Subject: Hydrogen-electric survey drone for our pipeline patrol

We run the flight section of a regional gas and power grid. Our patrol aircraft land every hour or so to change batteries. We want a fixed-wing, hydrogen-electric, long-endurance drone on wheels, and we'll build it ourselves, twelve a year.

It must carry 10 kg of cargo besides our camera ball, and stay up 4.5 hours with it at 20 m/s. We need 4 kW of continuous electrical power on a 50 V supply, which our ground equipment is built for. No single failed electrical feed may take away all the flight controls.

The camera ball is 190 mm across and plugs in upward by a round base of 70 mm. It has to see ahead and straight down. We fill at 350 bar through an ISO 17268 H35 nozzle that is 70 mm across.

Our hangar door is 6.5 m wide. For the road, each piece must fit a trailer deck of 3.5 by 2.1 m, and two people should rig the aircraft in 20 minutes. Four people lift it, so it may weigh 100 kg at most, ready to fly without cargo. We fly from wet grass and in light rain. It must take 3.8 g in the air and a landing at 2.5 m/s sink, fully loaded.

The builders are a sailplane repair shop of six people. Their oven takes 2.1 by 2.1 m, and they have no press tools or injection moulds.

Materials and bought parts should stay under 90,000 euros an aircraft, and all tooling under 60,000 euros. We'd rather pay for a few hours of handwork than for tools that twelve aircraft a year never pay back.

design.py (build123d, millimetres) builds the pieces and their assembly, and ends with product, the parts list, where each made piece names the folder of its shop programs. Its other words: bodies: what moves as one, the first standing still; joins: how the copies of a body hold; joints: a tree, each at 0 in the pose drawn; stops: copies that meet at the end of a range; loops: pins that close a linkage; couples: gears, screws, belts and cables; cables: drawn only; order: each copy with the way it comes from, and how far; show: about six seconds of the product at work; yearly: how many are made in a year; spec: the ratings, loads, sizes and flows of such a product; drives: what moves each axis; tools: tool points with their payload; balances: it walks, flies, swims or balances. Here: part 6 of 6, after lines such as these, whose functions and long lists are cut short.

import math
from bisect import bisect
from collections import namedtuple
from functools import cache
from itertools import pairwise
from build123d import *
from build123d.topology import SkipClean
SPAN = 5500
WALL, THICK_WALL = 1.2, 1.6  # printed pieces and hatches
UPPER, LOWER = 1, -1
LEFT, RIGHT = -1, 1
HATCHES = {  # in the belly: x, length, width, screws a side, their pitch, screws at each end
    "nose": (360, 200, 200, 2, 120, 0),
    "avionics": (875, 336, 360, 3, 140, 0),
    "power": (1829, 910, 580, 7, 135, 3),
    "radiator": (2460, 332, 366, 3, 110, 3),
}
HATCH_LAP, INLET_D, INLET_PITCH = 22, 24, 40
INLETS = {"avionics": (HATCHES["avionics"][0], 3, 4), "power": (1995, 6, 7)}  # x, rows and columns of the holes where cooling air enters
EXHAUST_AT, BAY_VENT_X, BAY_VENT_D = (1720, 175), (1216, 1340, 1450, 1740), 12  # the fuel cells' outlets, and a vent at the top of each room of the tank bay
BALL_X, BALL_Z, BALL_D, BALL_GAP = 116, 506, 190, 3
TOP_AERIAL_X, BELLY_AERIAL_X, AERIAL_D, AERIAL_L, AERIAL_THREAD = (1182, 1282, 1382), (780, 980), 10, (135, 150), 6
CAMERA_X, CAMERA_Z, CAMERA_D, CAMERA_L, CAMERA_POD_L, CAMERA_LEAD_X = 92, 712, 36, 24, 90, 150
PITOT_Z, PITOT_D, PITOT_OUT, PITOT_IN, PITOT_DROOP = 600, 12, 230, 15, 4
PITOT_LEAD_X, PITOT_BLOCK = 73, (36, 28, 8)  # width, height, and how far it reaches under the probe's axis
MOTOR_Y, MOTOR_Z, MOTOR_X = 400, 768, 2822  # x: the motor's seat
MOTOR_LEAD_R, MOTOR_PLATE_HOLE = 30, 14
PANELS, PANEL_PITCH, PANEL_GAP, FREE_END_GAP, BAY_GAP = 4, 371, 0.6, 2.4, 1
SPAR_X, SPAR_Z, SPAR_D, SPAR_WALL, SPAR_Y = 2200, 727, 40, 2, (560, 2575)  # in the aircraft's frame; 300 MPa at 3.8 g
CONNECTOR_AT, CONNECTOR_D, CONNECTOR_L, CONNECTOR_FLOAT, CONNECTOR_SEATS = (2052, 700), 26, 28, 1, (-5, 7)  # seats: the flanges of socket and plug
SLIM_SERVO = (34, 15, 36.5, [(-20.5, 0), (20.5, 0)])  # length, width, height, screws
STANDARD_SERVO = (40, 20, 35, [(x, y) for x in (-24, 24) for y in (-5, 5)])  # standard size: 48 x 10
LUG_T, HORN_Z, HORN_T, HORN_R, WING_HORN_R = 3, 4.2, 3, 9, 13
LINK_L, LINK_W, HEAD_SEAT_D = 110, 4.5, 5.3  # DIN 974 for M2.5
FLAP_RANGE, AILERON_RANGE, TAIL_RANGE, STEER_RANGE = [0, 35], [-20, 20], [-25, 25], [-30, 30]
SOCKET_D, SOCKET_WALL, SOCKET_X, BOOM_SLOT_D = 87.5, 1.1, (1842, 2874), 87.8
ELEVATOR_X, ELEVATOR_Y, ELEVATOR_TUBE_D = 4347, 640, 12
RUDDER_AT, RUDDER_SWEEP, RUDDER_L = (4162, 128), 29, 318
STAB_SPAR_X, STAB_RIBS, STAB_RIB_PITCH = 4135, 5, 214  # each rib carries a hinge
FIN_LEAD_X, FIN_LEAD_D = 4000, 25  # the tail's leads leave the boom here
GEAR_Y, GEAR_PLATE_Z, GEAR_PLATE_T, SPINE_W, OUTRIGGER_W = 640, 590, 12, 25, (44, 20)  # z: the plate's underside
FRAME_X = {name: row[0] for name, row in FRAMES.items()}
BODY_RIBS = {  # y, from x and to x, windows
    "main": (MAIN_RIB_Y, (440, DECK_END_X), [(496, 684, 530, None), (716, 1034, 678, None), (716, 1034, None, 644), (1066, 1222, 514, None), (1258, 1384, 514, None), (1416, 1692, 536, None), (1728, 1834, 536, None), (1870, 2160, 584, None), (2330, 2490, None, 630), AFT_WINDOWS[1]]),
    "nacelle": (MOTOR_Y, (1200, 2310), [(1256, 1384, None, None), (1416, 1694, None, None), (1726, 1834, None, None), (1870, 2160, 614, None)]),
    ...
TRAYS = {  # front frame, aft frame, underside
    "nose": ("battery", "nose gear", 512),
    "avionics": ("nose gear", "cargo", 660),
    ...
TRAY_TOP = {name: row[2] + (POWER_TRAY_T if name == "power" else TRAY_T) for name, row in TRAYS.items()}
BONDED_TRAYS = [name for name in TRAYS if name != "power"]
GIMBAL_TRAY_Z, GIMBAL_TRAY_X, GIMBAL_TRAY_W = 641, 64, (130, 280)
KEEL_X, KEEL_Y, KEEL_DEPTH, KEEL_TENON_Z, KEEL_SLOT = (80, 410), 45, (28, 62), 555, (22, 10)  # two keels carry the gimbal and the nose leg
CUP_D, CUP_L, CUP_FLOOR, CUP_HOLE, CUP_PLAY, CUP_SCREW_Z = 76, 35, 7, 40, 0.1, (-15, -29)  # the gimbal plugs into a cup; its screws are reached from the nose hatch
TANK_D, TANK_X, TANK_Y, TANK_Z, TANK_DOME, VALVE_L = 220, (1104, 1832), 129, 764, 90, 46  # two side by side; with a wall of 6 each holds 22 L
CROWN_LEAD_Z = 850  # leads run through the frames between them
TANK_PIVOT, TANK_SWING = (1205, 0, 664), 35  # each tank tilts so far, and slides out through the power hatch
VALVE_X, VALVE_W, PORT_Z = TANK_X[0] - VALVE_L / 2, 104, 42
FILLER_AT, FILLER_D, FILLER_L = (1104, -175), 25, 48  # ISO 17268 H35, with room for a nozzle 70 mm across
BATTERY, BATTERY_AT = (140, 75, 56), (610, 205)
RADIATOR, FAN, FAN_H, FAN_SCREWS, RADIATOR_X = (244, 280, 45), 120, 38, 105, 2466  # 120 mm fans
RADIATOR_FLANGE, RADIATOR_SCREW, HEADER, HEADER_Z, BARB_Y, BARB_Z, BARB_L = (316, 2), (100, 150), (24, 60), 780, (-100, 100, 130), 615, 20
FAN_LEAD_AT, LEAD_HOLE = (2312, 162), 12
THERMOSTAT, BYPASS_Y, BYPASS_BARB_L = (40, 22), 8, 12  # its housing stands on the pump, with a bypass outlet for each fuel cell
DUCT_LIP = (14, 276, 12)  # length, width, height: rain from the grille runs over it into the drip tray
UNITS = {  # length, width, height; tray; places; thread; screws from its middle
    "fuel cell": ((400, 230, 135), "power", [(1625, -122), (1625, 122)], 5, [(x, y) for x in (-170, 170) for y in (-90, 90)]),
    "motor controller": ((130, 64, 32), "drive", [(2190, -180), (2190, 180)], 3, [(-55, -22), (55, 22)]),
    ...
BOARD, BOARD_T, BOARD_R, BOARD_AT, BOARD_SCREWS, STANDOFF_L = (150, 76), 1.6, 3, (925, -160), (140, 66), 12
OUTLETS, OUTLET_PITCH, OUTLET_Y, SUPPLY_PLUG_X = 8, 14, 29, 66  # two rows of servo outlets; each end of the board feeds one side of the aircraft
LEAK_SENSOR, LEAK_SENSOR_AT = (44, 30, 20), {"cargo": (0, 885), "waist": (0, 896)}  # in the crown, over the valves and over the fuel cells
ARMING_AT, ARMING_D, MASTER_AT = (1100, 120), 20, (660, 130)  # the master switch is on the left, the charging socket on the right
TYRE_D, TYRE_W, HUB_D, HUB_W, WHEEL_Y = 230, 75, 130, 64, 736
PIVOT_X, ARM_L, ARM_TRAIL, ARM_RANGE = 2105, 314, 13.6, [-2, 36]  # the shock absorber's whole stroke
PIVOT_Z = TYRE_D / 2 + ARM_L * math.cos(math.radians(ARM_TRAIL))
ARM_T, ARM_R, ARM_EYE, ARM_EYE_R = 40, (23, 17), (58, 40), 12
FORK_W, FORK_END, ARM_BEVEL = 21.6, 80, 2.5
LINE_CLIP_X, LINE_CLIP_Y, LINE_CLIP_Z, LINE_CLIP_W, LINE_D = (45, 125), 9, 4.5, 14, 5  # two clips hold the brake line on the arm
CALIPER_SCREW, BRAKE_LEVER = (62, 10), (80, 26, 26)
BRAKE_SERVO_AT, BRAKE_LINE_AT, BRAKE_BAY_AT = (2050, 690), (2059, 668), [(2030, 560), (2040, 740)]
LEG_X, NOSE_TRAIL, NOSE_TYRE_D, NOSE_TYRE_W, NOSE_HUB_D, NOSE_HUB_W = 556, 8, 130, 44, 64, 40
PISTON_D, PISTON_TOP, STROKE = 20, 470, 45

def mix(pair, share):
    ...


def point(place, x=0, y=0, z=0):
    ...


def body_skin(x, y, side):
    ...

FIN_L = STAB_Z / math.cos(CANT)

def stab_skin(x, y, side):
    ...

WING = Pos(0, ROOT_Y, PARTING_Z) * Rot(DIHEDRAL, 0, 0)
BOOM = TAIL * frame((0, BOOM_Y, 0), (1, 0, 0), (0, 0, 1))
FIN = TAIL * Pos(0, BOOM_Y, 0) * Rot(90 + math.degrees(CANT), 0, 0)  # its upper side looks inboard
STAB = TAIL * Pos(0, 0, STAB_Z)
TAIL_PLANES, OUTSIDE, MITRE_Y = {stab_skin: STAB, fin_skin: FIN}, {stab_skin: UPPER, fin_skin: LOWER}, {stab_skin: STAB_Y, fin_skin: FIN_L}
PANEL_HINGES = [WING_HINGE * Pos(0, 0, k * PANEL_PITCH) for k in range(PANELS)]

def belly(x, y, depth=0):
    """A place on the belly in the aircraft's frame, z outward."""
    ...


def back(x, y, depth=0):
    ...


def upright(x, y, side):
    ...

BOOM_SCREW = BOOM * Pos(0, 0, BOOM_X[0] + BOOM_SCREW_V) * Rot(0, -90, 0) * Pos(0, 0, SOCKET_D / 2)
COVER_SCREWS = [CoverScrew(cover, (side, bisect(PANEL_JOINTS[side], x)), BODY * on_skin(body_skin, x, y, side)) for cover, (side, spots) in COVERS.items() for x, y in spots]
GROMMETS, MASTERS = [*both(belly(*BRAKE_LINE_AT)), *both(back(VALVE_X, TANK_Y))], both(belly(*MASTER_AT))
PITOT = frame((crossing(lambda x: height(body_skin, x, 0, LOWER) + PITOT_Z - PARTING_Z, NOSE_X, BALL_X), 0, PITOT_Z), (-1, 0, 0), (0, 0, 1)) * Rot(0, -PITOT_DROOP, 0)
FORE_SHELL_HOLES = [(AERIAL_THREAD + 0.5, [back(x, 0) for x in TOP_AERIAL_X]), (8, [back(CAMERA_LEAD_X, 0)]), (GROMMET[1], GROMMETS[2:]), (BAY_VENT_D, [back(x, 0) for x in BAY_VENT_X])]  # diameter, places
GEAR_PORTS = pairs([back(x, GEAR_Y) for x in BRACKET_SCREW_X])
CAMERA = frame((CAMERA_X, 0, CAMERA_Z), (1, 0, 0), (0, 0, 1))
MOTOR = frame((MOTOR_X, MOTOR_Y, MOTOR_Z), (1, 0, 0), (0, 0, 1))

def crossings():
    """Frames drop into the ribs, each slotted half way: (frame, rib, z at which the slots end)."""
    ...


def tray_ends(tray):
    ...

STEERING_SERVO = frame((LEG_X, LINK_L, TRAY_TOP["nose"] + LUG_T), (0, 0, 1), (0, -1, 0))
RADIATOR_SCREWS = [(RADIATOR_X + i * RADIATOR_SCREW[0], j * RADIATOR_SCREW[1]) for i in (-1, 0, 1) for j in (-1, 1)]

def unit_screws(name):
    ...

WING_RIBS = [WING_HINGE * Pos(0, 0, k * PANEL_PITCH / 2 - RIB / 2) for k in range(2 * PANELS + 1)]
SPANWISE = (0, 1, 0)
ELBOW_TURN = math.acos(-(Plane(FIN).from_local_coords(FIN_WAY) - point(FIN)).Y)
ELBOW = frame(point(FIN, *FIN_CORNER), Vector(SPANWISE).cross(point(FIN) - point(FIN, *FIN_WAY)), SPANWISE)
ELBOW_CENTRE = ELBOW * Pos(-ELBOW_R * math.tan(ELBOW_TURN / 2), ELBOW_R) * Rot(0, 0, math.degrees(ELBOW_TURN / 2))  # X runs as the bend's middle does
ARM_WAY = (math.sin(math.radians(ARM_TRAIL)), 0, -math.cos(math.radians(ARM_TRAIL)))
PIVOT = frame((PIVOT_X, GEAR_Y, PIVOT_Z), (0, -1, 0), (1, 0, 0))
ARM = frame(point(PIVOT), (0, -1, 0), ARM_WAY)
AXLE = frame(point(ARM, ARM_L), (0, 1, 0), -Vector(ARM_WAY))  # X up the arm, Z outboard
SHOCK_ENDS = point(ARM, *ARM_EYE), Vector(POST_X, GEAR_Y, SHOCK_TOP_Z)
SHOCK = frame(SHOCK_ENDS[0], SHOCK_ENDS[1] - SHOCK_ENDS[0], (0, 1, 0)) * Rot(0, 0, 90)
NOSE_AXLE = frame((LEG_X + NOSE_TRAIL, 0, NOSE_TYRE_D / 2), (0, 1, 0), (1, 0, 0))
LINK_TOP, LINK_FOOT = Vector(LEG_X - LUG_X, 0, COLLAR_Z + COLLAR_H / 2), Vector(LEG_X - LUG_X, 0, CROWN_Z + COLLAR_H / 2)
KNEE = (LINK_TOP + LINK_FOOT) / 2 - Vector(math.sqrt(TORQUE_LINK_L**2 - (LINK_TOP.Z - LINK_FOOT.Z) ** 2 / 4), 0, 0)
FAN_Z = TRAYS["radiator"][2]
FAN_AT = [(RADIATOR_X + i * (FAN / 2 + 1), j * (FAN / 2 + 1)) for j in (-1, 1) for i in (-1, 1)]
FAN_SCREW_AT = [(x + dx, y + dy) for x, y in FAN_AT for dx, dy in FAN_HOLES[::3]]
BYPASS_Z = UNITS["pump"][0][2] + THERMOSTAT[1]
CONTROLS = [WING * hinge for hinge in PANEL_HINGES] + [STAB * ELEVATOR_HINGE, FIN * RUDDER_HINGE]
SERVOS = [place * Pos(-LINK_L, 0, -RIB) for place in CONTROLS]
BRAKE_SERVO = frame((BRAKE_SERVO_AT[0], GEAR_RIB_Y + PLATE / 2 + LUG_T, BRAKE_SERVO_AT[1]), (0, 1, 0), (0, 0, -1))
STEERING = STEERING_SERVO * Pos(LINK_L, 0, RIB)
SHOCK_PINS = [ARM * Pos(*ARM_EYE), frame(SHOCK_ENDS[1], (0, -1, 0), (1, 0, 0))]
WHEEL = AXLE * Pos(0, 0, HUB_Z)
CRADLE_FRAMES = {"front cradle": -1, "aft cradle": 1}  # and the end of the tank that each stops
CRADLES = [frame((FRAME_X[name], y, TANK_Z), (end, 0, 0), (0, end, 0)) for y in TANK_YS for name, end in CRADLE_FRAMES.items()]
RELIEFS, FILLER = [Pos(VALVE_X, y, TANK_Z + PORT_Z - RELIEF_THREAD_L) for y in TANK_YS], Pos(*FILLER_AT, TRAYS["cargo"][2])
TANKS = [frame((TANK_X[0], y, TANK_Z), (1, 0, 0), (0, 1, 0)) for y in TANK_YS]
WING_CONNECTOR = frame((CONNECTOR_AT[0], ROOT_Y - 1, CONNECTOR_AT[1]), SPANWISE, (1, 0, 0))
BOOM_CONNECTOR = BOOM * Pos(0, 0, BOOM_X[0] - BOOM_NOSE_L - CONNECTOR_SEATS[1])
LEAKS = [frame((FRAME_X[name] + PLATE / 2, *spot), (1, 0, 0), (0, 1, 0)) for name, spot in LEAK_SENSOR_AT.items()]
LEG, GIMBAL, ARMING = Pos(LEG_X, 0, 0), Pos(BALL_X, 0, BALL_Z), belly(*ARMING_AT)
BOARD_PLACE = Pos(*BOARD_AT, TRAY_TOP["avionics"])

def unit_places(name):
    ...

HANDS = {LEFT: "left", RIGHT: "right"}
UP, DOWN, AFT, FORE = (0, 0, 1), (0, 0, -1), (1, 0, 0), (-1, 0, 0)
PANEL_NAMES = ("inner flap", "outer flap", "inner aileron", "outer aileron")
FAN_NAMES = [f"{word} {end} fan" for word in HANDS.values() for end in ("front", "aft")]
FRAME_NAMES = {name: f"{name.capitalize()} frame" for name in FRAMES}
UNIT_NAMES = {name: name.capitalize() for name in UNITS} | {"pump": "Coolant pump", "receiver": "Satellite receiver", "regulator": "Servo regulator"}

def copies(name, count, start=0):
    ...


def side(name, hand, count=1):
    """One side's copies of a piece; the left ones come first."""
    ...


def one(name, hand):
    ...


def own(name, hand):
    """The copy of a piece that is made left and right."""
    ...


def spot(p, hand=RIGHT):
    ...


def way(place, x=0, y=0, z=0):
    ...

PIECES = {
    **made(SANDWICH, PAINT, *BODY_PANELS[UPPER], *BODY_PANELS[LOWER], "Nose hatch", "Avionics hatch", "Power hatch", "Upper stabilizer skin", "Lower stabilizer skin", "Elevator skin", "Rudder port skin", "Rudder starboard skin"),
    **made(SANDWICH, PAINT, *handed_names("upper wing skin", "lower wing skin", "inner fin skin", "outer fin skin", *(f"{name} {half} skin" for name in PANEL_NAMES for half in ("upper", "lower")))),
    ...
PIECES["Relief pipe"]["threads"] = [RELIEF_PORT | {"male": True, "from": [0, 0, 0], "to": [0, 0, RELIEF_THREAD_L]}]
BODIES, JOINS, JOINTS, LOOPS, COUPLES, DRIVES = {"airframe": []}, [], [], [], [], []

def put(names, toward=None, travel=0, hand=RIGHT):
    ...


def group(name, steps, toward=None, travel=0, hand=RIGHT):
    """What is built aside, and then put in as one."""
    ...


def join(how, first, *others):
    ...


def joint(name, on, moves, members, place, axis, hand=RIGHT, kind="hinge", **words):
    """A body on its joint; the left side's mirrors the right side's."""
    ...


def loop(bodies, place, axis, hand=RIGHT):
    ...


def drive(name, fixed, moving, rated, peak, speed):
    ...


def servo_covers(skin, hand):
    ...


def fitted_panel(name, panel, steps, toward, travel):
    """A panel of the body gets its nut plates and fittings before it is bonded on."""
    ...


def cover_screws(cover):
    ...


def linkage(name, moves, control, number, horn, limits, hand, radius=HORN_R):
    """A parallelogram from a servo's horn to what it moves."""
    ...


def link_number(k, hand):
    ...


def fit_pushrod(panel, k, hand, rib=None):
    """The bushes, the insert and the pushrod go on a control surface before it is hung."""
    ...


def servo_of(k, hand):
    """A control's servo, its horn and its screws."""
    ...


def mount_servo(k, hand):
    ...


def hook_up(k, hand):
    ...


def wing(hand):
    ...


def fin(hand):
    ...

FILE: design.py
def corner(hand):
    """The elbow is threaded into the corner, and both slide into the stabilizer's end."""
    swing = {"at": spot(point(ELBOW_CENTRE), hand), "axis": spot(way(ELBOW, z=hand), hand), "angle": round(math.degrees(ELBOW_TURN / 2), 1)}
    return group(f"{HANDS[hand]} tail corner", [put(own("tail corner", hand)), put(one("Tail elbow", hand), way(ELBOW_CENTRE, x=1), 110, hand) | {"turn": swing}], SPANWISE, 90, hand)


def tail():
    k, up = len(CONTROLS) - 2, way(STAB, z=1)
    ribs, ends, skins = copies("Stabilizer rib", STAB_RIBS), copies("Stabilizer end rib", 2), ["Upper stabilizer skin-1", "Lower stabilizer skin-1"]
    elevator = [*copies("Elevator skin", 2), *copies("Elevator end", 2), *copies("Elevator rib", STAB_RIBS), "Elevator tube-1"]
    join("glue", "Stabilizer spar-1", *ribs, *ends, *copies("Tail elbow", 2))
    join("glue", "Stabilizer rear spar-1", *ribs, *ends, *skins)
    join("glue", skins[0], skins[1], *ribs, *ends)
    covers = servo_covers(stab_skin, LEFT) + servo_covers(stab_skin, RIGHT)
    join("glue", skins[1], *ribs, *ends, *covers)
    join("glue", "Elevator hinge rod-1", *ends)
    join("glue", "Elevator tube-1", *elevator[2:-1])
    join("glue", elevator[0], *elevator[1:-1])
    join("glue", elevator[1], *elevator[2:-1])
    join("glue", "Stabilizer edge tube-1", *skins, *ribs, *ends)
    fixed, turning = copies("Stabilizer bush", STAB_RIBS), copies("Elevator bush", STAB_RIBS)
    for bush, rib in zip(fixed + turning, ribs + elevator[4:-1]):
        join("glue", bush, rib)
    joint("elevator", "airframe", "elevator", elevator + turning + [f"Horn {name}-{link_number(k, hand)}" for name in ("insert", "bush") for hand in HANDS], point(STAB, ELEVATOR_X), SPANWISE, range=TAIL_RANGE)
    for hand, word in HANDS.items():
        linkage(f"{word} elevator", "elevator", CONTROLS[k], link_number(k, hand), servo_of(k, hand)[1], TAIL_RANGE, hand)
    drive("elevator", *servo_of(k, RIGHT)[:2], 3.1, 6.2, 660)
    panel = [put("Elevator tube-1"), put(elevator[4:-1], SPANWISE, 1100), put(turning, SPANWISE, 10), *(put(one("Elevator end", hand), SPANWISE, 30, hand) for hand in HANDS), put(elevator[0], up, 30), put(elevator[1], -up, 30)]
    panel += [step for hand in HANDS for step in fit_pushrod(one("Elevator end", hand), k, hand)]
    steps = [put("Stabilizer spar-1"), put(ribs, SPANWISE, 1200), *(put(one("Stabilizer end rib", hand), SPANWISE, 80, hand) for hand in HANDS), put("Stabilizer rear spar-1", -up, 50)]
    steps += [put(fixed, SPANWISE, 10), put("Stabilizer edge tube-1", way(STAB, x=-1), 20)]
    steps += [*(step for hand in HANDS for step in mount_servo(k, hand)), *group("elevator", panel, way(STAB, x=1), 130), *(hook_up(k, hand) for hand in HANDS), put("Elevator hinge rod-1", SPANWISE, 1320)]
    steps += [put(skins[0], up, 60), put(skins[1], -up, 120), put(covers, -up, 20), *corner(LEFT), *corner(RIGHT), *fin(LEFT), *fin(RIGHT)]
    steps += [put(copy, way(place, z=OUTSIDE[skin]), 10, hand) for hand in HANDS for copy, (skin, place) in zip(side("Tail blanking grommet", hand, 2), TAIL_PLANES.items())]
    return [*group("tail", steps, way(BOOM, z=1), 400), put(copies("Boom screw, thread lock", 2), way(BOOM_SCREW, z=1), 40)]


def main_gear(hand):
    word, out, inboard = HANDS[hand], SPANWISE, (0, -1, 0)
    arm, axle, hub, cap, caliper, lever = (one(name, hand) for name in ("Trailing arm", "Axle", "Main hub", "Hub cap", "Brake caliper", "Brake lever"))
    bracket, line_clips = own("gear bracket", hand), side("Brake line clip", hand, len(LINE_CLIP_X))
    body, shaft, tyre, disc, spacer, horn = (one(name, hand) for name in ("Shock body", "Shock shaft", "Main tyre", "Brake disc", "Main bearing spacer", "Gear servo horn"))
    pins, clips, bushes = [one("Pivot pin", hand), *side("Gear pin", hand, 2)], [one("Pivot clip", hand), *side("Pin clip", hand, 2)], side("Pivot bush", hand, 2)
    inner, outer, screws = (side(name, hand, 2) for name in ("Main bearing inner ring", "Main bearing outer ring", "Axle screw, thread lock"))
    washers = [one("Arm washer", hand), one("Axle washer", hand)]
    disc_screws, caliper_screws = side("Disc screw, thread lock", hand, 4), side("Caliper screw, thread lock", hand, 2)
    join("press", arm, *bushes)
    join("press", hub, *outer)
    join("snap", hub, cap)
    join("glue", arm, *line_clips)
    joint(f"{word} leg", "airframe", f"{word} leg", [arm, axle, caliper, spacer, *inner, *washers, *screws, *caliper_screws, *line_clips, *bushes, pins[1], clips[1]], point(PIVOT), inboard, hand, range=ARM_RANGE, holds_by=[body, shaft])
    joint(f"{word} wheel", f"{word} leg", f"{word} wheel", [hub, tyre, cap, disc, *outer, *disc_screws], point(WHEEL), inboard, hand)
    joint(f"{word} shock", "airframe", f"{word} shock", [body, pins[2], clips[2]], SHOCK_ENDS[1], out, hand)
    joint(f"{word} shock stroke", f"{word} shock", f"{word} shock shaft", [shaft], SHOCK_ENDS[0], way(SHOCK, z=1), hand, "slide")
    loop([f"{word} shock shaft", f"{word} leg"], SHOCK_ENDS[0], out, hand)
    joint(f"{word} brake", "airframe", f"{word} brake horn", [horn], point(BRAKE_SERVO), inboard, hand, range=[0, 60])
    joint(f"{word} brake lever", f"{word} leg", f"{word} brake lever", [lever], point(AXLE, BRAKE_LEVER[0], 0, BRAKE_LEVER[1]), way(AXLE, y=1), hand)
    COUPLES.append({"follows": f"{word} brake lever", "drive": f"{word} brake", "ratio": HORN_R / BRAKE_LEVER[2], "cable": True})  # wire and housing are one line
    drive(f"{word} brake", one("Gear servo", hand), horn, 1.5, 2.9, 460)
    wheel = [put([hub, tyre]), put([inner[0], outer[0]], inboard, 50, hand), put(spacer, out, 70, hand), put([inner[1], outer[1]], out, 30, hand), put(disc, inboard, 20, hand), put(disc_screws, inboard, 20, hand)]
    bushed = [put(bush) | {"path": [spot((0, k * FORK_W / 2, 0), hand), [0, 0, 2 * ARM_R[0]]]} for bush, k in zip(bushes, (-1, 1))]  # drawn in from inside the fork
    leg = [put(arm), *bushed, put(axle, out, 50, hand), put(washers[0], inboard, 20, hand), put(screws[0], inboard, 20, hand), *group(f"{word} wheel", wheel, out, 120, hand), put(washers[1], out, 20, hand), put(screws[1], out, 20, hand)]
    leg += [put([caliper, lever], way(AXLE, x=1), 100, hand), put(caliper_screws, inboard, 60, hand), put(line_clips, out, 10, hand), put(cap, out, 20, hand)]
    steps = [put(bracket, DOWN, 80), put(side("Bracket screw, thread lock", hand, 3), UP, 60)]
    steps += [*group(f"{word} leg", leg, ARM_WAY, 70), put([body, shaft], (0.75, 0, -0.66), 80), put(pins, out, 50, hand)]
    return steps + [put(clip, way(place, x=-1), 16, hand) for clip, place in zip(clips, [ARM, *SHOCK_PINS])]


def nose_gear():
    shoulder, sets, spacers = copies("Shoulder screw, thread lock", 3), copies("Collar set screw, thread lock", 3), copies("Fork spacer", 2)
    inner, outer, number, left = copies("Nose bearing inner ring", 2), copies("Nose bearing outer ring", 2), 2 * len(CONTROLS) + 1, (0, -1, 0)
    bushes, cap_screws, cartridge = copies("Piston bush", 2), copies("Cap set screw, thread lock", 2), ["Strut cartridge-1", "Cartridge rod-1"]
    piston = ["Piston-1", "Strut cartridge-1", "Cartridge pin-1", "Fork crown-1", sets[2], *copies("Fork plate", 2), *copies("Fork screw, thread lock", 4), "Nose axle-1", "Nose axle nut-1", "Nose bearing spacer-1", *spacers, *inner]
    join("glue", "Leg housing-1", "Leg flange-1", "Leg deck-1", "Brace collar-1")
    join("press", "Leg housing-1", *copies("Steering bush", 2))
    join("glue", "Steering tube-1", "Link collar-1", "Steering cap-1")  # retaining compound, which lets go with heat
    join("glue", "Piston-1", "Fork crown-1")
    join("press", "Piston-1", "Cartridge pin-1")
    join("press", "Steering tube-1", *bushes)
    join("press", "Link collar-1", "Piston wiper-1")
    join("press", "Nose hub-1", *outer)
    joint("steering", "airframe", "steerer", ["Steering tube-1", "Steering cap-1", *cap_screws, "Link collar-1", sets[0], shoulder[0], *bushes, "Piston wiper-1", cartridge[1], "Rebound nut-1"], point(STEERING), UP, range=STEER_RANGE)
    linkage("steering", "steerer", STEERING, number, "Gear servo horn-3", STEER_RANGE, RIGHT)
    drive("steering", "Gear servo-3", "Gear servo horn-3", 1.5, 2.9, 460)
    joint("nose strut", "steerer", "fork", piston, (LEG_X, 0, PISTON_TOP), UP, kind="slide", range=[0, STROKE], holds_by=cartridge)
    joint("upper torque link", "steerer", "upper torque link", ["Torque link-1", shoulder[1]], LINK_TOP, SPANWISE)
    joint("lower torque link", "upper torque link", "lower torque link", ["Torque link-2", shoulder[2]], KNEE, SPANWISE)
    loop(["lower torque link", "fork"], LINK_FOOT, SPANWISE)
    joint("nose wheel", "fork", "nose wheel", ["Nose hub-1", "Nose tyre-1", *outer], point(NOSE_AXLE), left)
    wheel = [put(["Nose hub-1", "Nose tyre-1"]), put([inner[0], outer[0]], left, 20), put("Nose bearing spacer-1", SPANWISE, 50), put([inner[1], outer[1]], SPANWISE, 20)]
    fork = [put("Fork crown-1"), put("Piston-1", UP, 30), put(sets[2], AFT, 20), put(cartridge, UP, 110), put("Cartridge pin-1", SPANWISE, 30)]
    fork += [step for hand in HANDS for step in (put(one("Fork plate", hand), SPANWISE, 20, hand), put(side("Fork screw, thread lock", hand, 2), SPANWISE, 20, hand))]
    fork += [*group("nose wheel", wheel, DOWN, 100), put(spacers, DOWN, 90), put("Nose axle-1", SPANWISE, 90), put("Nose axle nut-1", left, 20)]
    steps = [put("Brace collar-1", DOWN, 100), put(sets[1], FORE, 20), put("Drag brace-1", left, 30), put(copies("Brace screw, thread lock", 2), left, 30), put("Brace nut-1", SPANWISE, 14), put("Steering bush-2", DOWN, 30)]
    steerer = [put("Steering tube-1"), put(bushes[0], DOWN, 30), put(bushes[1], UP, 90), put("Link collar-1", DOWN, 30), put(sets[0], AFT, 20), put("Piston wiper-1", DOWN, 10)]
    steps += [*group("steering tube", steerer, DOWN, 230), put("Steering cap-1", UP, 30), put(cap_screws[0], FORE, 16), put(cap_screws[1], AFT, 16), *group("fork", fork, DOWN, 260), put("Rebound nut-1", UP, 20)]
    steps += [put("Torque link-1", left, 30), put(shoulder[0], left, 30), put("Torque link-2", SPANWISE, 30), put(shoulder[1], SPANWISE, 30), put(shoulder[2], left, 30)]
    return steps + [put([f"{name}-{number}" for name in ("Pushrod", "Servo ball", "Horn ball")]) | {"path": [[0, 0, 1], [0, KEEL_Y + 7, 0], [0, 0, 200], [0, KEEL_Y, 0], [0, 0, 220]]}, put([f"{name} ball screw, thread lock-{number}" for name in ("Servo", "Horn")], UP, 20)]


def motor_cleats(hand):
    """They are bolted to the pylon ribs before the deck goes on."""
    steps = [put(side("Motor cleat", hand, 2), AFT, 30)]
    for k, out in enumerate((-1, 1)):
        steps += [put(side(name, hand, 4)[2 * k : 2 * k + 2], (0, toward, 0), 26) for name, toward in (("Cleat screw", out), ("Cleat nut", -out))]
    return steps


def motor(hand):
    """It goes into the nacelle's open end on its plate."""
    word, stator, rotor, plate = HANDS[hand], *(one(name, hand) for name in ("Motor stator", "Motor rotor", "Motor plate"))
    propeller, screws = own("propeller", hand), side("Propeller screw, thread lock", hand, 4)
    spinner = [one("Spinner", hand), one("Spinner screw, thread lock", hand)]
    joint(f"{word} propeller", "airframe", f"{word} propeller", [rotor, propeller, *screws, *spinner], point(MOTOR), FORE, hand)
    drive(f"{word} propeller", stator, rotor, 4.9, 6, 27600)
    steps = group(f"{word} motor", [put(plate), put([stator, rotor], AFT, 20), put(side("Motor screw, thread lock", hand, 4), FORE, 20)], AFT, 90)
    return [*steps, put(side("Motor plate screw, thread lock", hand, 4), AFT, 100), put(propeller, AFT, 30), put(screws, AFT, 40), *(put(copy, AFT, 50) for copy in spinner)]


def cooling():
    """The radiator drops out through its hatch with its four fans."""
    for k, (x, y) in enumerate(FAN_AT):
        joint(FAN_NAMES[k], "airframe", FAN_NAMES[k], [f"Fan wheel-{k + 1}"], (x, y, FAN_Z), UP)
        drive(FAN_NAMES[k], f"Fan frame-{k + 1}", f"Fan wheel-{k + 1}", 0.033, 0.05, 27000)
    steps = [put("Radiator-1"), *(put([f"Fan frame-{k + 1}", f"Fan wheel-{k + 1}"], UP, 50) for k in range(len(FAN_AT))), put(copies("Fan screw, thread lock", len(FAN_SCREW_AT)), UP, 60)]
    return [*group("radiator", steps, DOWN, 260), put(copies("Radiator screw, thread lock", len(RADIATOR_SCREWS)), DOWN, 20)]


def tank(hand):
    """It goes in through the power hatch, valve first, and swings up into its cradles."""
    word, vessel, pipe, cap = HANDS[hand], *(one(name, hand) for name in ("Hydrogen tank", "Relief pipe", "Relief cap"))
    straps, liners = side("Tank strap", hand, 2), side("Tank liner", hand, 2) + copies("Tank liner", 2, len(CRADLES) + 2 * (hand > 0))
    for seat, liner in zip(side("Tank cradle", hand, 2) + straps, liners):
        join("glue", seat, liner)
        join("clamp", vessel, liner)
    join("press", pipe, cap)
    aside, swung = group(f"{word} tank", [put(vessel), put(one("Tank valve", hand), FORE, 30)], way(Rot(0, TANK_SWING, 0), x=1), 900)
    steps = [aside, swung | {"turn": {"at": TANK_PIVOT, "axis": SPANWISE, "angle": TANK_SWING}}]
    for k, aft in enumerate((360, -60)):
        path = [[0, 0, -125], [0, -hand * 20, 0], [aft, 0, 0], [0, 0, -300]]
        steps += [{"group": f"{word} strap {k + 1}", "steps": [put(straps[k]), put(liners[k + 2], UP, 120)]}]
        steps += [put(names) | {"path": path} for names in (f"@{word} strap {k + 1}", side("Strap screw, thread lock", hand, 4)[2 * k : 2 * k + 2])]
    return steps + [put(pipe, UP, 130), put(cap, UP, 20)]


def tray_steps(name):
    units = [copy for key, row in UNITS.items() if row[1] == name for copy in copies(UNIT_NAMES[key], len(row[2]))]
    screws = {"power": "Fuel cell screw, thread lock", "drive": "Drive tray screw, thread lock", "avionics": "Avionics screw, thread lock"}.get(name)
    steps = [put(f"{name.capitalize()} tray-1")]
    if units:
        steps += [put(units, UP, 30), put(copies(screws, sum(len(unit_screws(key)) for key in UNITS if UNITS[key][1] == name)), DOWN, 20)]
    if name == "avionics":
        steps += [put(copies("Standoff", 4), UP, 20), put(copies("Standoff screw, thread lock", 4), DOWN, 20), put("Servo board-1", UP, 30), put(copies("Board screw, thread lock", 4), UP, 20)]
    if name == "nose":
        steps += [*group("leg housing", [put("Leg housing-1"), put("Leg flange-1", UP, 40), put("Steering bush-1", UP, 30)], DOWN, 30), put(copies("Flange screw, thread lock", 4), UP, 20)]
        steps += [put("Gear servo-3", UP, 50), put(copies("Gear servo screw, thread lock", 4, 8), DOWN, 20), put("Gear servo horn-3", UP, 12), put(copies("Battery", 2), UP, 30), put(copies("Battery strap", 2)) | {"in_place": "tied"}]
    if name == "cargo":
        steps += [put("Fill receptacle-1", DOWN, 30), put("Receptacle nut-1", UP, 30)]
    if name == "radiator":
        plates = copies("Nut plate", len(RADIATOR_SCREWS), len(COVER_SCREWS))
        join("glue", "Radiator tray-1", *plates)
        steps += [put(plates, UP, 20)]
    if name == "power":
        return [*group("power tray", steps, DOWN, 240), put(copies("Tray screw, thread lock", 4), DOWN, 20)]
    return group(f"{name} tray", steps, SPANWISE, 30) if len(steps) > 1 else [put(steps[0]["put"], SPANWISE, 30)]

def body():
    main_ribs, frames = copies("Main rib", 2), {name: f"{copy}-1" for name, copy in FRAME_NAMES.items()}
    for name, rib, _ in crossings():
        join("glue", frames[name], *copies(f"{rib.capitalize()} rib", 2))
    for name in BONDED_TRAYS:
        front, aft, _ = TRAYS[name]
        join("glue", f"{name.capitalize()} tray-1", *main_ribs, frames[front], frames[aft])
    ribs, pylons = ([copy for name in BODY_RIBS if ("pylon" in name) == wanted for copy in copies(f"{name.capitalize()} rib", 2)] for wanted in (False, True))
    keels, rims, sockets, named = copies("Keel", 2), copies("Rim strip", 2), copies("Boom socket", 2), lambda *names: [frames[name] for name in names]
    join("glue", "Gimbal tray-1", *named("nose", "battery"))
    for keel in keels:
        join("glue", keel, "Gimbal tray-1", "Nose tray-1", *named("nose", "battery", "nose gear"))
    for rim in rims:
        join("glue", rim, *named("nose", "battery", "nose gear", "cargo", "waist"))
    join("glue", "Leg deck-1", *named("battery", "nose gear"))
    join("glue", "Carry-through tube-1", *ribs, *copies("Boom hanger", 4))
    join("glue", "Spar cap-1", frames["front spar"])
    cowls = copies("Vent cowl", len(BAY_VENT_X))
    join("glue", "Fore shell-1", "Front belly-1", "Centre belly-1", "Aft deck-1", *rims, *ribs, *named("nose", "battery", "nose gear", "cargo", "front cradle", "waist", "aft cradle"), "Camera fairing-1", *cowls)
    join("glue", "Aft deck-1", "Aft belly-1", *ribs, *pylons, *sockets, *named("front spar", "rear spar", "deck"))
    join("glue", "Pitot block-1", "Front belly-1", "Pitot probe-1")
    join("glue", "Front belly-1", "Centre belly-1", *rims, *main_ribs, *named("nose", "battery", "nose gear", "cargo"))
    join("glue", "Centre belly-1", "Aft belly-1", *rims, *ribs, *named("waist", "front spar"))
    join("glue", "Aft belly-1", *ribs, *pylons, *sockets, *named("rear spar", "deck"))
    join("glue", "Cooling duct-1", "Aft deck-1", frames["rear spar"])
    join("glue", "Drip tray-1", "Radiator tray-1", frames["rear spar"])
    join("glue", "Camera fairing-1", "Nose camera-1")
    join("press", "Arming socket-1", "Arming plug-1")  # it latches by a bayonet
    steps = [put(main_ribs[0]), *(step for name in BONDED_TRAYS for step in tray_steps(name)), put(main_ribs[1], SPANWISE, 30)]
    steps += [put([copy for name, copy in frames.items() if name != "nose"], UP, 480), put(keels, FORE, 240), put("Gimbal tray-1", FORE, 30), put(frames["nose"], FORE, 200)]
    steps += [put("Gimbal cup-1", DOWN, 50), put(copies("Cup screw, thread lock", 4), UP, 20)]
    for hand, word in HANDS.items():
        plate, outer_ribs, blocks = one("Gear plate", hand), [one("Gear rib", hand), one("Nacelle rib", hand)], side("Tray block", hand, 2)
        join("glue", plate, *outer_ribs)
        join("glue", one("Main rib", hand), *blocks)
        brake = [put(one("Gear servo", hand), SPANWISE, 50, hand), put(side("Gear servo screw, thread lock", hand, 4), (0, -1, 0), 20, hand), put(one("Gear servo horn", hand), SPANWISE, 12, hand)]
        steps += [put(blocks, SPANWISE, 30, hand), *group(f"{word} gear mount", [put(plate), put(outer_ribs[0], SPANWISE, 40, hand), *brake, put(outer_ribs[1], (0, -1, 0), 20, hand)], DOWN, 320)]
    steps += [put(pylons, DOWN, 300), *motor_cleats(LEFT), *motor_cleats(RIGHT), put("Spar cap-1", SPANWISE, 1700)]
    for hand, word in HANDS.items():
        socket, bulkhead, plugs, sleeve = one("Boom socket", hand), one("Socket bulkhead", hand), side("Harness socket", hand, 2), one("Hanger sleeve", hand)
        join("glue", one("Front spar socket", hand), one("Gear rib", hand), one("Root rib", hand))
        join("glue", "Front belly-1", servo_covers(body_skin, hand)[0])
        join("glue", "Centre belly-1", *servo_covers(body_skin, hand)[1:])
        join("glue", socket, bulkhead, sleeve, *named("front spar", "rear spar", "deck"))  # sockets and connectors are bonded with the tail and the wings in place, which lines them up
        join("glue", one("Root rib", hand), plugs[0])
        join("glue", bulkhead, plugs[1])
        join("tie", one("Battery strap", hand), one("Battery", hand))
        join("glue", one("Battery strap", hand), "Nose tray-1")
        steps += [put(one("Rim strip", hand), SPANWISE, 60, hand), put(one("Root rib", hand), SPANWISE, 30, hand), put(one("Front spar socket", hand), SPANWISE, 290, hand), put(plugs[0], SPANWISE, 40, hand)]
        steps += group(f"{word} boom socket", [put(socket), put(bulkhead, way(BOOM, z=1), 420), put(plugs[1], way(BOOM, z=1), 420)], way(BOOM, z=1), 1060)
        steps += [put(sleeve, SPANWISE, 160, hand), put(side("Boom hanger", hand, 2), UP, 160), put(one("Hanger bolt", hand), SPANWISE, 180, hand), put(one("Hanger nut", hand), (0, -1, 0), 30, hand)]
    steps += [put("Drip tray-1", UP, 200), put("Cooling duct-1") | {"path": [[-DUCT_LIP[0], 0, 0], [0, 0, 160]]}]
    steps += [put("Carry-through tube-1", SPANWISE, 1860), put("Brace angle-1", FORE, 30), put(copies("Angle screw", 2), FORE, 30), put(copies("Angle nut", 2), AFT, 20), put("Leg deck-1", DOWN, 170)]
    steps += [put(copies("Leak sensor", 2), AFT, 30), put(copies("Leak sensor screw", 4), FORE, 20)]
    for k, (name, place) in enumerate(zip([*CRADLE_FRAMES] * len(TANKS), CRADLES)):
        cradle, inserts = f"Tank cradle-{k + 1}", copies("Cradle insert", 2, 2 * k)
        join("glue", cradle, frames[name])
        join("press", cradle, *inserts)  # melted in
        steps += group(f"cradle {k + 1}", [put(cradle), put(inserts, DOWN, 20), put(f"Tank liner-{k + 1}", DOWN, 120)], way(place, z=-1), 100)
    inward = lambda place: way(place, z=-1)
    grommets = [put(f"Grommet-{k + 1}", -inward(place), 10) for k, place in enumerate(GROMMETS)]
    panel = zip(("Arming socket-1", "Master switch-1", "Charging socket-1"), ("Arming nut-1", *copies("Panel nut", 2)), (ARMING, *MASTERS))
    fittings = [step for copy, nut, place in panel for step in (put(copy, -inward(place), 40), put(nut, inward(place), 40))]
    steps += [*fitted_panel("Aft belly", (LOWER, 2), [], DOWN, 260), *fitted_panel("Centre belly", (LOWER, 1), grommets[:2], DOWN, 260), *fitted_panel("Front belly", (LOWER, 0), [*fittings, put("Pitot block-1", AFT, 20)], DOWN, 400)]
    steps += [*main_gear(LEFT), *main_gear(RIGHT), *nose_gear()]
    aerials = lambda kind, places, first, nut: [step for k, place in enumerate(places) for step in (put(f"{kind} antenna-{first + k}", -inward(place), 20), put(f"Antenna nut-{nut + k}", inward(place), 20))]
    steps += fitted_panel("Aft deck", (UPPER, 1), [], UP, 340)
    steps += group("fore shell", [put("Fore shell-1"), *aerials("Top", FORE_SHELL_HOLES[0][1], 1, 1), *grommets[2:]], UP, 340)
    steps += [put(cowls, UP, 20), put(copies("Gear blanking grommet", len(GEAR_PORTS)), UP, 10), put("Filler blanking grommet-1", way(belly(*FILLER_AT), z=1), 10)]
    steps += [put("Pitot probe-1", way(PITOT, z=1), 50), put("Camera fairing-1", UP, 50), put("Nose camera-1", FORE, 40), put("Grille-1", UP, 50), *cover_screws("Grille")]
    steps += [put(["Gimbal base-1", "Gimbal yoke-1", "Sensor ball-1"], DOWN, 240), put(copies("Gimbal screw, thread lock", 2)) | {"path": [[200, 0, 0], [0, 0, -260]]}, *tank(LEFT), *tank(RIGHT), *cooling(), *tray_steps("power")]
    for name in INLETS:
        join("glue", f"{name.capitalize()} hatch-1", f"{name.capitalize()} baffle-1")
    steps += group("power hatch", [put("Power hatch-1"), put("Power baffle-1", UP, 20)], DOWN, 130)
    steps += group("avionics hatch", [put("Avionics hatch-1"), put("Avionics baffle-1", UP, 20), *aerials("Belly", [belly(x, 0) for x in BELLY_AERIAL_X], 1, 1 + len(TOP_AERIAL_X))], DOWN, 50)
    steps += [put(copy, DOWN, 130) for copy in ("Nose hatch-1", "Radiator hatch-1", *servo_covers(body_skin, LEFT), *servo_covers(body_skin, RIGHT))]
    return steps + [step for name in HATCHES for step in cover_screws(f"{name.capitalize()} hatch")]


joint("sensor pan", "airframe", "gimbal yoke", ["Gimbal yoke-1"], point(GIMBAL), UP)  # without end, on its slip ring
joint("sensor tilt", "gimbal yoke", "sensor ball", ["Sensor ball-1"], point(GIMBAL), SPANWISE, range=[-90, 10])
drive("sensor pan", "Gimbal base-1", "Gimbal yoke-1", 0.3, 0.5, 60)
drive("sensor tilt", "Gimbal yoke-1", "Sensor ball-1", 0.3, 0.5, 60)
ORDER = [*body(), *tail(), *wing(LEFT), *wing(RIGHT), *motor(LEFT), *motor(RIGHT), put("Arming plug-1", way(ARMING, z=1), 30)]
CABLES = []


def cable(d, *points, finish="black rubber"):
    """A point is on the airframe, or (body, point)."""
    # Each line is a sleeve with all its cores; the blue ones are hoses, with dry-break couplings at the fuel cells; plugs and couplings aren't drawn
    bodies, spots = zip(*((p[0], Vector(p[1])) if isinstance(tuple(p)[0], str) else ("airframe", Vector(p)) for p in points))
    runs = [(b - a).normalized() for a, b in zip(spots, spots[1:])]
    ways = [runs[0], *((a + b).normalized() for a, b in zip(runs, runs[1:])), runs[-1]]
    CABLES.append({"d": d, "finish": finish, "through": [[body, spot(p), spot(toward)] for body, p, toward in zip(bodies, spots, ways)]})


def terminal(name, end, y=0, hand=RIGHT, rise=34):
    """From a unit's terminal block at its front (-1) or aft (1) end, upward."""
    (length, _, high), tray, places, _, _ = UNITS[name]
    x, middle = places[-(hand > 0)]
    foot = Vector(x + end * (length / 2 - 0.5), middle + y, TRAY_TOP[tray] + 2 * high / 3)
    return [foot, foot + (end * rise / 8, 0, rise)]


def header(x, y, rise=36):
    """From the servo board, upward."""
    return [point(BOARD_PLACE, x, y, STANDOFF_L + BOARD_T + z) for z in (2, rise)]


def trunk(hand, y, z):
    """Aft along the side of the body, between the main and the nacelle rib."""
    return [(990, hand * 250, z + 12), (1050, hand * y, z), (1400, hand * y, z), (1850, hand * y, z)]


def servo_lead(k):
    return [point(SERVOS[k], -10, 0, z) for z in (-56, HORN_Z - 1 - (STANDARD_SERVO if k == len(SERVOS) - 1 else SLIM_SERVO)[2])]


def barb(k):
    """Straight through the rear spar frame's window to the radiator."""
    return [(x, BARB_Y[k], BARB_Z) for x in (2240, 2280, RADIATOR_X - RADIATOR[0] / 2 - BARB_L)]


def master_lead(hand):
    """Up through the nose tray."""
    return [(MASTER_AT[0], hand * MASTER_AT[1], TRAY_TOP["nose"] + z) for z in (-20, 20)]


def master_run(hand):
    """From the master switch or the charging socket, aft to the drive tray."""
    aft = [(700, 140, 580), (900, 250, 610), (1050, 310, 630), (1400, 312, 636), (1710, 312, 640), (1850, 305, 660), (1895, 250, 700)]
    return [point(MASTERS[hand > 0], z=-26), *master_lead(hand), *(spot(p, hand) for p in aft)]


def harness(hand):
    word, red, hose = HANDS[hand], "red rubber", "blue rubber"
    both_sides = lambda *points: [spot(p, hand) for p in points]
    battery = [(BATTERY_AT[0] + BATTERY[0] / 2, BATTERY_AT[1], 555), (780, 205, 575), (900, 260, 590), (1050, 325, 610), (1400, 330, 620), (1710, 330, 625), (1850, 325, 645), (1915, 255, 675), (1905, 90, 690)]
    cable(13, *both_sides(*battery), *terminal("fuse box", -1, hand * 14, rise=55)[::-1], finish=red)
    cable(11, *terminal("fuel cell", 1, -hand * 36, hand, 55), (1850, hand * 90, 700), *terminal("buck-boost converter", -1, 0, hand, 65)[::-1], finish=red)
    cable(11, *terminal("buck-boost converter", 1, 0, hand, 45), (2014, hand * 56, 680), *terminal("fuse box", 1, hand * 17, rise=48)[::-1], finish=red)
    cable(3, *terminal("buck-boost converter", 1, -hand * 11, hand, 30), (2012, hand * 54, 652), *terminal("fuse box", 1, hand * 20, rise=36)[::-1])  # the battery's current
    cable(3, *master_run(LEFT), *[(1886, -20, 724)] * (hand > 0), *terminal("buck-boost converter", -1, -11, hand, 60)[::-1])  # enable
    cable(10, *terminal("fuse box", 1, hand * 5.5, rise=45), (2056, hand * 5.5, 672), *terminal("contactor", -1, hand * 5.5)[::-1], finish=red)  # a single core for each pole
    cable(13, *terminal("contactor", 1, hand * 6.8), (2140, hand * 95, 690), *terminal("motor controller", -1, 0, hand, 45)[::-1], finish=red)
    phases = [(2300, 186, 620), (2355, 215, 610), (2410, 270, 608), (2480, 355, 635), (2540, MOTOR_Y, 675), (FRAME_X["deck"], MOTOR_Y, 710), *((x, MOTOR_Y, MOTOR_Z - MOTOR_LEAD_R) for x in (2730, 2780, MOTOR_X))]
    cable(13, terminal("motor controller", 1, 0, hand)[0], *both_sides(*phases), finish=red)
    cable(5, *terminal("regulator", 1, 0, hand, 45), (880, hand * 215, 735), *trunk(hand, 312, 722), (1930, hand * 260, 715), (1985, hand * 110, 712), *terminal("fuse box", 1, hand * 12, rise=70)[::-1], finish=red)
    feed, plug = terminal("regulator", -1, 0, hand, 70), header(hand * SUPPLY_PLUG_X, 0, 70)
    cable(9, *feed, (feed[1] + plug[1]) / 2 + (0, 0, 65), *plug[::-1], finish=red)
    cable(3, *terminal("autopilot", 1, hand * 9, rise=40), (960, hand * 130, 750), *trunk(hand, 322, 732), (1930, hand * 290, 725), (2060, hand * 240, 680), *terminal("motor controller", -1, hand * 10, hand)[::-1])
    cable(3, *terminal("autopilot", 1, hand * 5, rise=50), (1050, hand * 16, 720), (1130, hand * 14, 672), (1240, hand * 14, 660), (1350, hand * 50, 625), terminal("fuel cell", -1, -hand * 45, hand)[0])
    over = [(950, 60, 752)] * (hand > 0)
    for pair in (1, 3):  # the flaps' two leads, and the ailerons'
        cable(5, *header(hand * pair * OUTLET_PITCH, -OUTLET_Y), *over, *trunk(hand, 334, 712), *both_sides((2020, 400, 700), (2122, 580, 690), (2125, 690, 690), (2060, 820, 700), point(WING_CONNECTOR, z=-CONNECTOR_L)))
    cable(6, *header(hand * OUTLET_PITCH, OUTLET_Y), *over, *trunk(hand, 346, 704)[:-1], (1710, hand * 346, 704), *both_sides((1775, 400, 690), (1785, 654, 650), (1792, 780, 630), point(BOOM, z=SOCKET_X[0]), point(BOOM, 20, 0, SOCKET_X[0] + 100), point(BOOM, 20, 0, SPAR_X), point(BOOM_CONNECTOR, z=-CONNECTOR_L)))
    cable(3, *header(hand * 2.5 * OUTLET_PITCH, OUTLET_Y), *over, *trunk(hand, 355, 716), *both_sides((1980, 400, 715), (2045, 560, 702), point(BRAKE_SERVO, -10, 0, HORN_Z - 1 - STANDARD_SERVO[2])))
    for k in range(PANELS):
        lane = [point(WING, SPAR_X - 62 - 5 * k, place.position.Y - 14, 18) for place in WING_RIBS[: 2 * k]]
        under_spar = point(WING, SPAR_X, PANEL_HINGES[k].position.Y - 105, -2)
        cable(3, *both_sides(point(WING_CONNECTOR, z=CONNECTOR_L), point(WING_CONNECTOR, 6, 0, 56), *lane, under_spar, *servo_lead(k)))
    for k, y in ((len(CONTROLS) - 1, -2), (len(CONTROLS) - 2, 2)):
        boom = [point(BOOM_CONNECTOR, 0, y, CONNECTOR_L), point(BOOM, -14, y, FIN_LEAD_X - 120), *(point(FIN, FIN_LEAD_X - back_by + y, up, -2) for back_by, up in ((12, 4), (0, 34), (0, 56)))]
        climb = [point(CONTROLS[-1], -66, 0, v) for v in (-50, 0, RUDDER_L / 2, RUDDER_L - 50)] + [point(FIN, ELEVATOR_X - LINK_L + 8, FIN_L - 16)]
        cable(3, *both_sides(*boom, *(servo_lead(k) if y < 0 else climb + servo_lead(k))))
    line = [(f"{word} brake horn", point(BRAKE_SERVO, 0, -HORN_R, HORN_Z + HORN_T)), ("airframe", (*BRAKE_LINE_AT, GEAR_PLATE_Z + 30)), ("airframe", (*BRAKE_LINE_AT, GEAR_PLATE_Z - 12)), ("airframe", point(upright(*BRAKE_LINE_AT, LOWER), z=8)), ("airframe", (PIVOT_X - 6, GEAR_Y + 30, PIVOT_Z + 70))]
    line += [(f"{word} leg", point(ARM, x, y, -ARM_T / 2 - z)) for x, y, z in ((10, 10, 12), *((x + k * LINE_CLIP_W / 2, LINE_CLIP_Y, LINE_CLIP_Z) for x in LINE_CLIP_X for k in (-1, 1)), (190, 2, 28))] + [(f"{word} brake lever", point(AXLE, BRAKE_LEVER[0] + 3, 0, BRAKE_LEVER[1] + BRAKE_LEVER[2]))]
    cable(LINE_D, *((body, spot(p, hand)) for body, p in line))
    for x, y in FAN_AT[2:]:
        lead = [(2200, 128, 645), (2262, 152, 630), (2294, FAN_LEAD_AT[1], 622), (*FAN_LEAD_AT, FAN_Z - 8), (*FAN_LEAD_AT, FAN_Z + 8), (2332, FAN_LEAD_AT[1], FAN_Z + 22), (x - 24, y + FAN / 2 + 22, FAN_Z + 20), (x, y + FAN / 2, FAN_Z + 20)]
        cable(3, *terminal("fuse block", 1, hand * 6, rise=44), *[(2165, -70, 690), (2180, 70, 690)] * (hand > 0), *both_sides(*lead))
    cable(4, point(MASTERS[0], z=-26), *master_lead(LEFT), *[(672, -90, 630), (672, 90, 630)] * (hand > 0), (MASTER_AT[0] + 12, hand * 148, 558), (MASTER_AT[0] + 12, hand * (BATTERY_AT[1] - BATTERY[1] / 2), 558))
    cable(8, *both_sides((VALVE_X, TANK_Y + VALVE_W / 2, TANK_Z), (VALVE_X, 222, 745), (1110, 232, 670), (1240, 222, 634), (1360, 135, 610)), terminal("fuel cell", -1, -hand * 10, hand)[0], finish=hose)
    cable(3, *terminal("autopilot", 1, hand * 3), *both_sides((1050, 36, 735), (VALVE_X, 50, TANK_Z - 4), (VALVE_X, TANK_Y - VALVE_W / 2, TANK_Z)))
    cable(8, point(FILLER, z=22), point(FILLER, z=80), *[(VALVE_X, -80, 622), (VALVE_X, 70, 628)] * (hand > 0), *both_sides(*((VALVE_X, TANK_Y, TANK_Z - PORT_Z - drop) for drop in (45, 0))), finish=hose)
    cable(12, *terminal("fuel cell", 1, hand * 30, hand, 70), (1850, hand * 150, 725), (1890, 160 + hand * 15, 705) if hand > 0 else (1890, 20, 745), *terminal("pump", -1, hand * 8, rise=60)[::-1], finish=hose)
    cable(12, *terminal("fuel cell", 1, hand * 5, hand, 75), (1850, hand * 127, 728), (1980, hand * 130, 730), (2130, hand * 112, 655), *barb(hand > 0), finish=hose)
    bypass = [point(unit_places("pump")[0], -z / 8, hand * BYPASS_Y, BYPASS_Z + BYPASS_BARB_L + z) for z in (0, 40)]
    cable(10, *bypass, *([(1900, 192, 736)] if hand > 0 else [(1932, 120, 756), (1910, -120, 756)]), (1850, hand * 176, 718), *terminal("fuel cell", 1, hand * 48, hand, 60)[::-1], finish=hose)
    cable(INLET_D - 4, *both_sides((*EXHAUST_AT, TRAY_TOP["power"]), point(belly(*EXHAUST_AT), z=WALL)), finish=hose)


# Rails. 50 V: each fuel cell (44 V at 45 A, 65 V idle) through its buck-boost converter, and two batteries (110 A each), through the fuse box and the contactor to the two motor controllers (limited to 63 A each),
# and their phase leads to the motors. Cores: 6 mm2 from the fuel cells and in the phases, 10 mm2 from the batteries and to the controllers, 25 mm2 to the contactor, all in silicone. The charging socket feeds the fuse box.
# The converters hold the rail at 49.8 V at most (4.15 V a cell), and lower it until neither battery takes more than 4.5 A (1 C); the fuse box reports both currents to them.
# 7.4 V, two of 40 A: each regulator by a twisted pair of 4 mm2 in silicone to its half of the servo board, and from there to eight or seven servos (5 A at stall), through a blind-mate plug at each wing and boom.
# 12 V, 25 A: the converter through the fuse block to each fan (3 A), the pump (3 A) and the autopilot (7.5 A). The standby converter, on a fuse of its own, feeds only the autopilot's second input.
# The autopilot feeds tank valves, contactor, receiver, radio, transponder, gimbal, camera, pitot and leak sensors, each through a fuse, and commands controllers, fuel cells and servos.
# Hydrogen: fill receptacle and a tee to both tanks; each through its own valve and regulator to one fuel cell, and out through the power hatch; each thermal relief blows straight up through its pipe, outside the skin.
# Coolant: fuel cells, pump, thermostat, and back through the radiator or, while it is cold, through the bypass hoses. Air: scoop, and hatches and drive tray, to radiator, fans and grille.
# Arming: the plug, in line with the autopilot's output, feeds the fuse box's pre-charge relay, whose 22 ohms bridge the contactor; the box returns the coil's current only when the controllers are within 2 V of the rail.
# Stop: without the plug both drop; servos and autopilot stay on. The master switch's four poles open both batteries and both converters' enable inputs, so the rail dies and the tank valves shut.
harness(LEFT)
harness(RIGHT)
cable(5, *master_run(RIGHT), (1890, 80, 712), *terminal("fuse box", -1, rise=70)[::-1], finish="red rubber")
cable(5, *terminal("fuse box", 1, -10, rise=50), (1970, -100, 665), *terminal("converter", -1)[::-1], finish="red rubber")
cable(6, terminal("converter", 1)[0], terminal("fuse block", -1)[0], finish="red rubber")
cable(4, *terminal("fuse block", 1, 11, rise=50), (2050, -60, 705), (2020, 80, 705), *terminal("pump", 1, -10)[::-1])
cable(4, *terminal("fuse box", 1, rise=64), (2090, 0, 702), *terminal("contactor", 1, rise=56)[::-1], finish="red rubber")  # pre-charge
cable(3, *terminal("contactor", -1, 11, rise=28), (2056, 16, 660), *terminal("fuse box", 1, 15, rise=40)[::-1])  # the relay's feed and the coil's return
cable(5, *terminal("autopilot", 1, rise=60), (965, -140, 770), *trunk(LEFT, 304, 742), (1930, -270, 735), (2050, -215, 700), *terminal("fuse block", 1, -11, rise=50)[::-1], finish="red rubber")
cable(4, *terminal("standby converter", 1, rise=45), (940, 150, 765), *trunk(RIGHT, 304, 742), (1930, 270, 735), (1995, 110, 722), *terminal("fuse box", 1, 8, rise=76)[::-1], finish="red rubber")
cable(4, *terminal("standby converter", -1, rise=32), (826, 42, 738), *terminal("autopilot", -1, 8, rise=28)[::-1], finish="red rubber")
cable(12, *terminal("pump", 1, 6, rise=45), (2040, 165, 690), (2140, 135, 650), *barb(2), finish="blue rubber")
cable(6, *terminal("autopilot", -1, -8), (850, -70, 740), *header(0, 0)[::-1])
cable(3, *terminal("autopilot", -1, rise=24), (812, 0, 718), *terminal("receiver", 1)[::-1])
cable(3, *terminal("autopilot", -1, 6), (836, 90, 735), *terminal("transponder", -1)[::-1])
cable(3, *terminal("autopilot", 1, 10, rise=28), (935, 90, 728), *terminal("radio", -1)[::-1])
for leak, run in zip(LEAKS, ([(1066, -40, 845)], [*((x, 0, CROWN_LEAD_Z) for x in (1180, 1240, 1400)), (1420, -30, 866)])):
    cable(3, *terminal("autopilot", 1, rise=44), (1050, 0, 790), *run, *(point(leak, -LEAK_SENSOR[0] / 2 - out, 0, 10) for out in (16, 0)))
cable(3, *header(-3.5 * OUTLET_PITCH, OUTLET_Y), (800, -90, 745), (700, -20, 720), (620, 100, 640), (LEG_X + 45, LINK_L + 20, 545), point(STEERING_SERVO, -20, 10, 1))
NOSE_RUN = [(800, 30, 740), (700, 20, 735), (480, 15, 710), (240, 10, 690)]
cable(5, *terminal("autopilot", -1, 3, rise=42), *NOSE_RUN, (150, 0, 680), (BALL_X, 0, 662), (BALL_X, 0, GIMBAL_TRAY_Z - CUP_FLOOR))
cable(3, *terminal("autopilot", -1, -3, rise=42), *NOSE_RUN, point(back(CAMERA_LEAD_X, 0), z=-14), point(back(CAMERA_LEAD_X, 0), z=-1), point(CAMERA, 4, 0, CAMERA_L + 14), point(CAMERA, z=CAMERA_L))
cable(3, *terminal("autopilot", -1, 9, rise=42), *NOSE_RUN, (130, 8, 664), (88, 0, 657), *((PITOT_LEAD_X, 0, GIMBAL_TRAY_Z + z) for z in (3, -26)), point(PITOT, z=-PITOT_IN))
cable(3, *terminal("autopilot", 1, -7, rise=30), (975, 30, 730), (1016, 52, 700), (1005, 52, 662), (1010, 70, 610), (1050, 110, 560), (1096, 104, 525), (1096, 104, 498), point(ARMING, z=-26))
cable(3, point(ARMING, z=-26), (1096, 104, 498), (1110, 130, 560), (1150, 260, 610), (1250, 325, 640), (1400, 330, 645), (1710, 330, 645), (1850, 330, 662), (1960, 260, 690), (2060, 90, 690), *terminal("contactor", -1, 10)[::-1])
for k, x in enumerate(TOP_AERIAL_X):
    run = [(1050, 130, 790), (1090, 60, 835), (1140, 8, CROWN_LEAD_Z), *[(FRAME_X["front cradle"], 5, CROWN_LEAD_Z)] * (k > 0), (x - 14, 4, CROWN_LEAD_Z + 16)]
    cable(3, *terminal("radio", 1, 6 * k - 6), *run, point(back(x, 0), z=-12))
for x in BELLY_AERIAL_X:
    cable(3, *terminal("transponder", 1, rise=28), (925, 125, 722), (953, 104, 695), (953, 104, 650), (mix((953, x), 0.7), 30, 520), *(point(belly(x, 0), z=z) for z in (-45, -11)))


def controls(flaps=0, roll=0, pitch=0, yaw=0):
    move = {"elevator": pitch, "steering": -yaw}
    for hand, word in HANDS.items():
        move |= {f"{word} {name}": flaps if "flap" in name else hand * roll for name in PANEL_NAMES} | {f"{word} rudder": round(hand * yaw * TAIL_RANGE[1] / STEER_RANGE[1], 1)}
    return move


def running(turns, rolled=0):
    """The propellers and fans turn, and the wheels roll so many millimetres."""
    move = {"nose wheel": round(math.degrees(2 * rolled / NOSE_TYRE_D))} | dict.fromkeys(FAN_NAMES, 360 * turns)
    for word in HANDS.values():
        move |= {f"{word} propeller": 360 * turns, f"{word} wheel": round(math.degrees(2 * rolled / TYRE_D))}
    return move


# Flight. The pieces add up to 82 kg, with their centre near x = 1860, 100 mm ahead of the neutral point. At 20 m/s the drag is 66 N, or 75 N with 10 kg of cargo;
# through propellers, motors and controllers of 52 % that takes 2.5 or 2.9 kW, and pump, fans and avionics 0.15. The fuel cells' 4 kW leave a climb of 0.5 m/s when loaded, without the batteries.
# The tanks hold 1.05 kg of hydrogen, which gives 16 kWh at the rail: 6 hours, or 5.3 with cargo.
product = {
    "name": "Hydrogen-electric fixed-wing long-endurance drone",
    "yearly": 12,
    "pieces": PIECES,
    "bodies": BODIES,
    "joins": JOINS,
    "joints": JOINTS,
    "loops": LOOPS,
    "couples": COUPLES,
    "stops": [{"joint": "nose strut", "at": end, "between": ["Strut cartridge-1", "Cartridge rod-1"]} for end in (0, STROKE)],
    "drives": DRIVES,
    "tools": [{"on": "Cargo tray-1", "at": [mix(tray_ends("cargo"), 0.5), 0, TRAY_TOP["cargo"]], "payload_kg": 10}],
    "balances": True,  # it flies
    "cables": CABLES,
    "order": ORDER,
    "show": [
        {"move": controls(roll=20, pitch=25, yaw=30) | running(1) | {"left brake": 60, "right brake": 60}, "seconds": 1.2},
        {"move": controls(roll=-20, pitch=-25, yaw=-30) | running(3), "seconds": 1.4},
        {"move": controls(flaps=35) | running(6, 600) | {"left brake": 0, "right brake": 0, "sensor pan": 110, "sensor tilt": -40}, "seconds": 1.4},
        {"move": controls(flaps=15, pitch=-15) | running(10, 2000) | {"sensor pan": 250, "sensor tilt": -70}, "seconds": 1.4},
        {"move": controls() | running(13, 3000) | {"sensor pan": 360, "sensor tilt": 0}, "seconds": 1},
    ],
    "spec": {"size": [None, SPAN, None], "grams": 78000, "volts": 50, "watts": 4000},
}
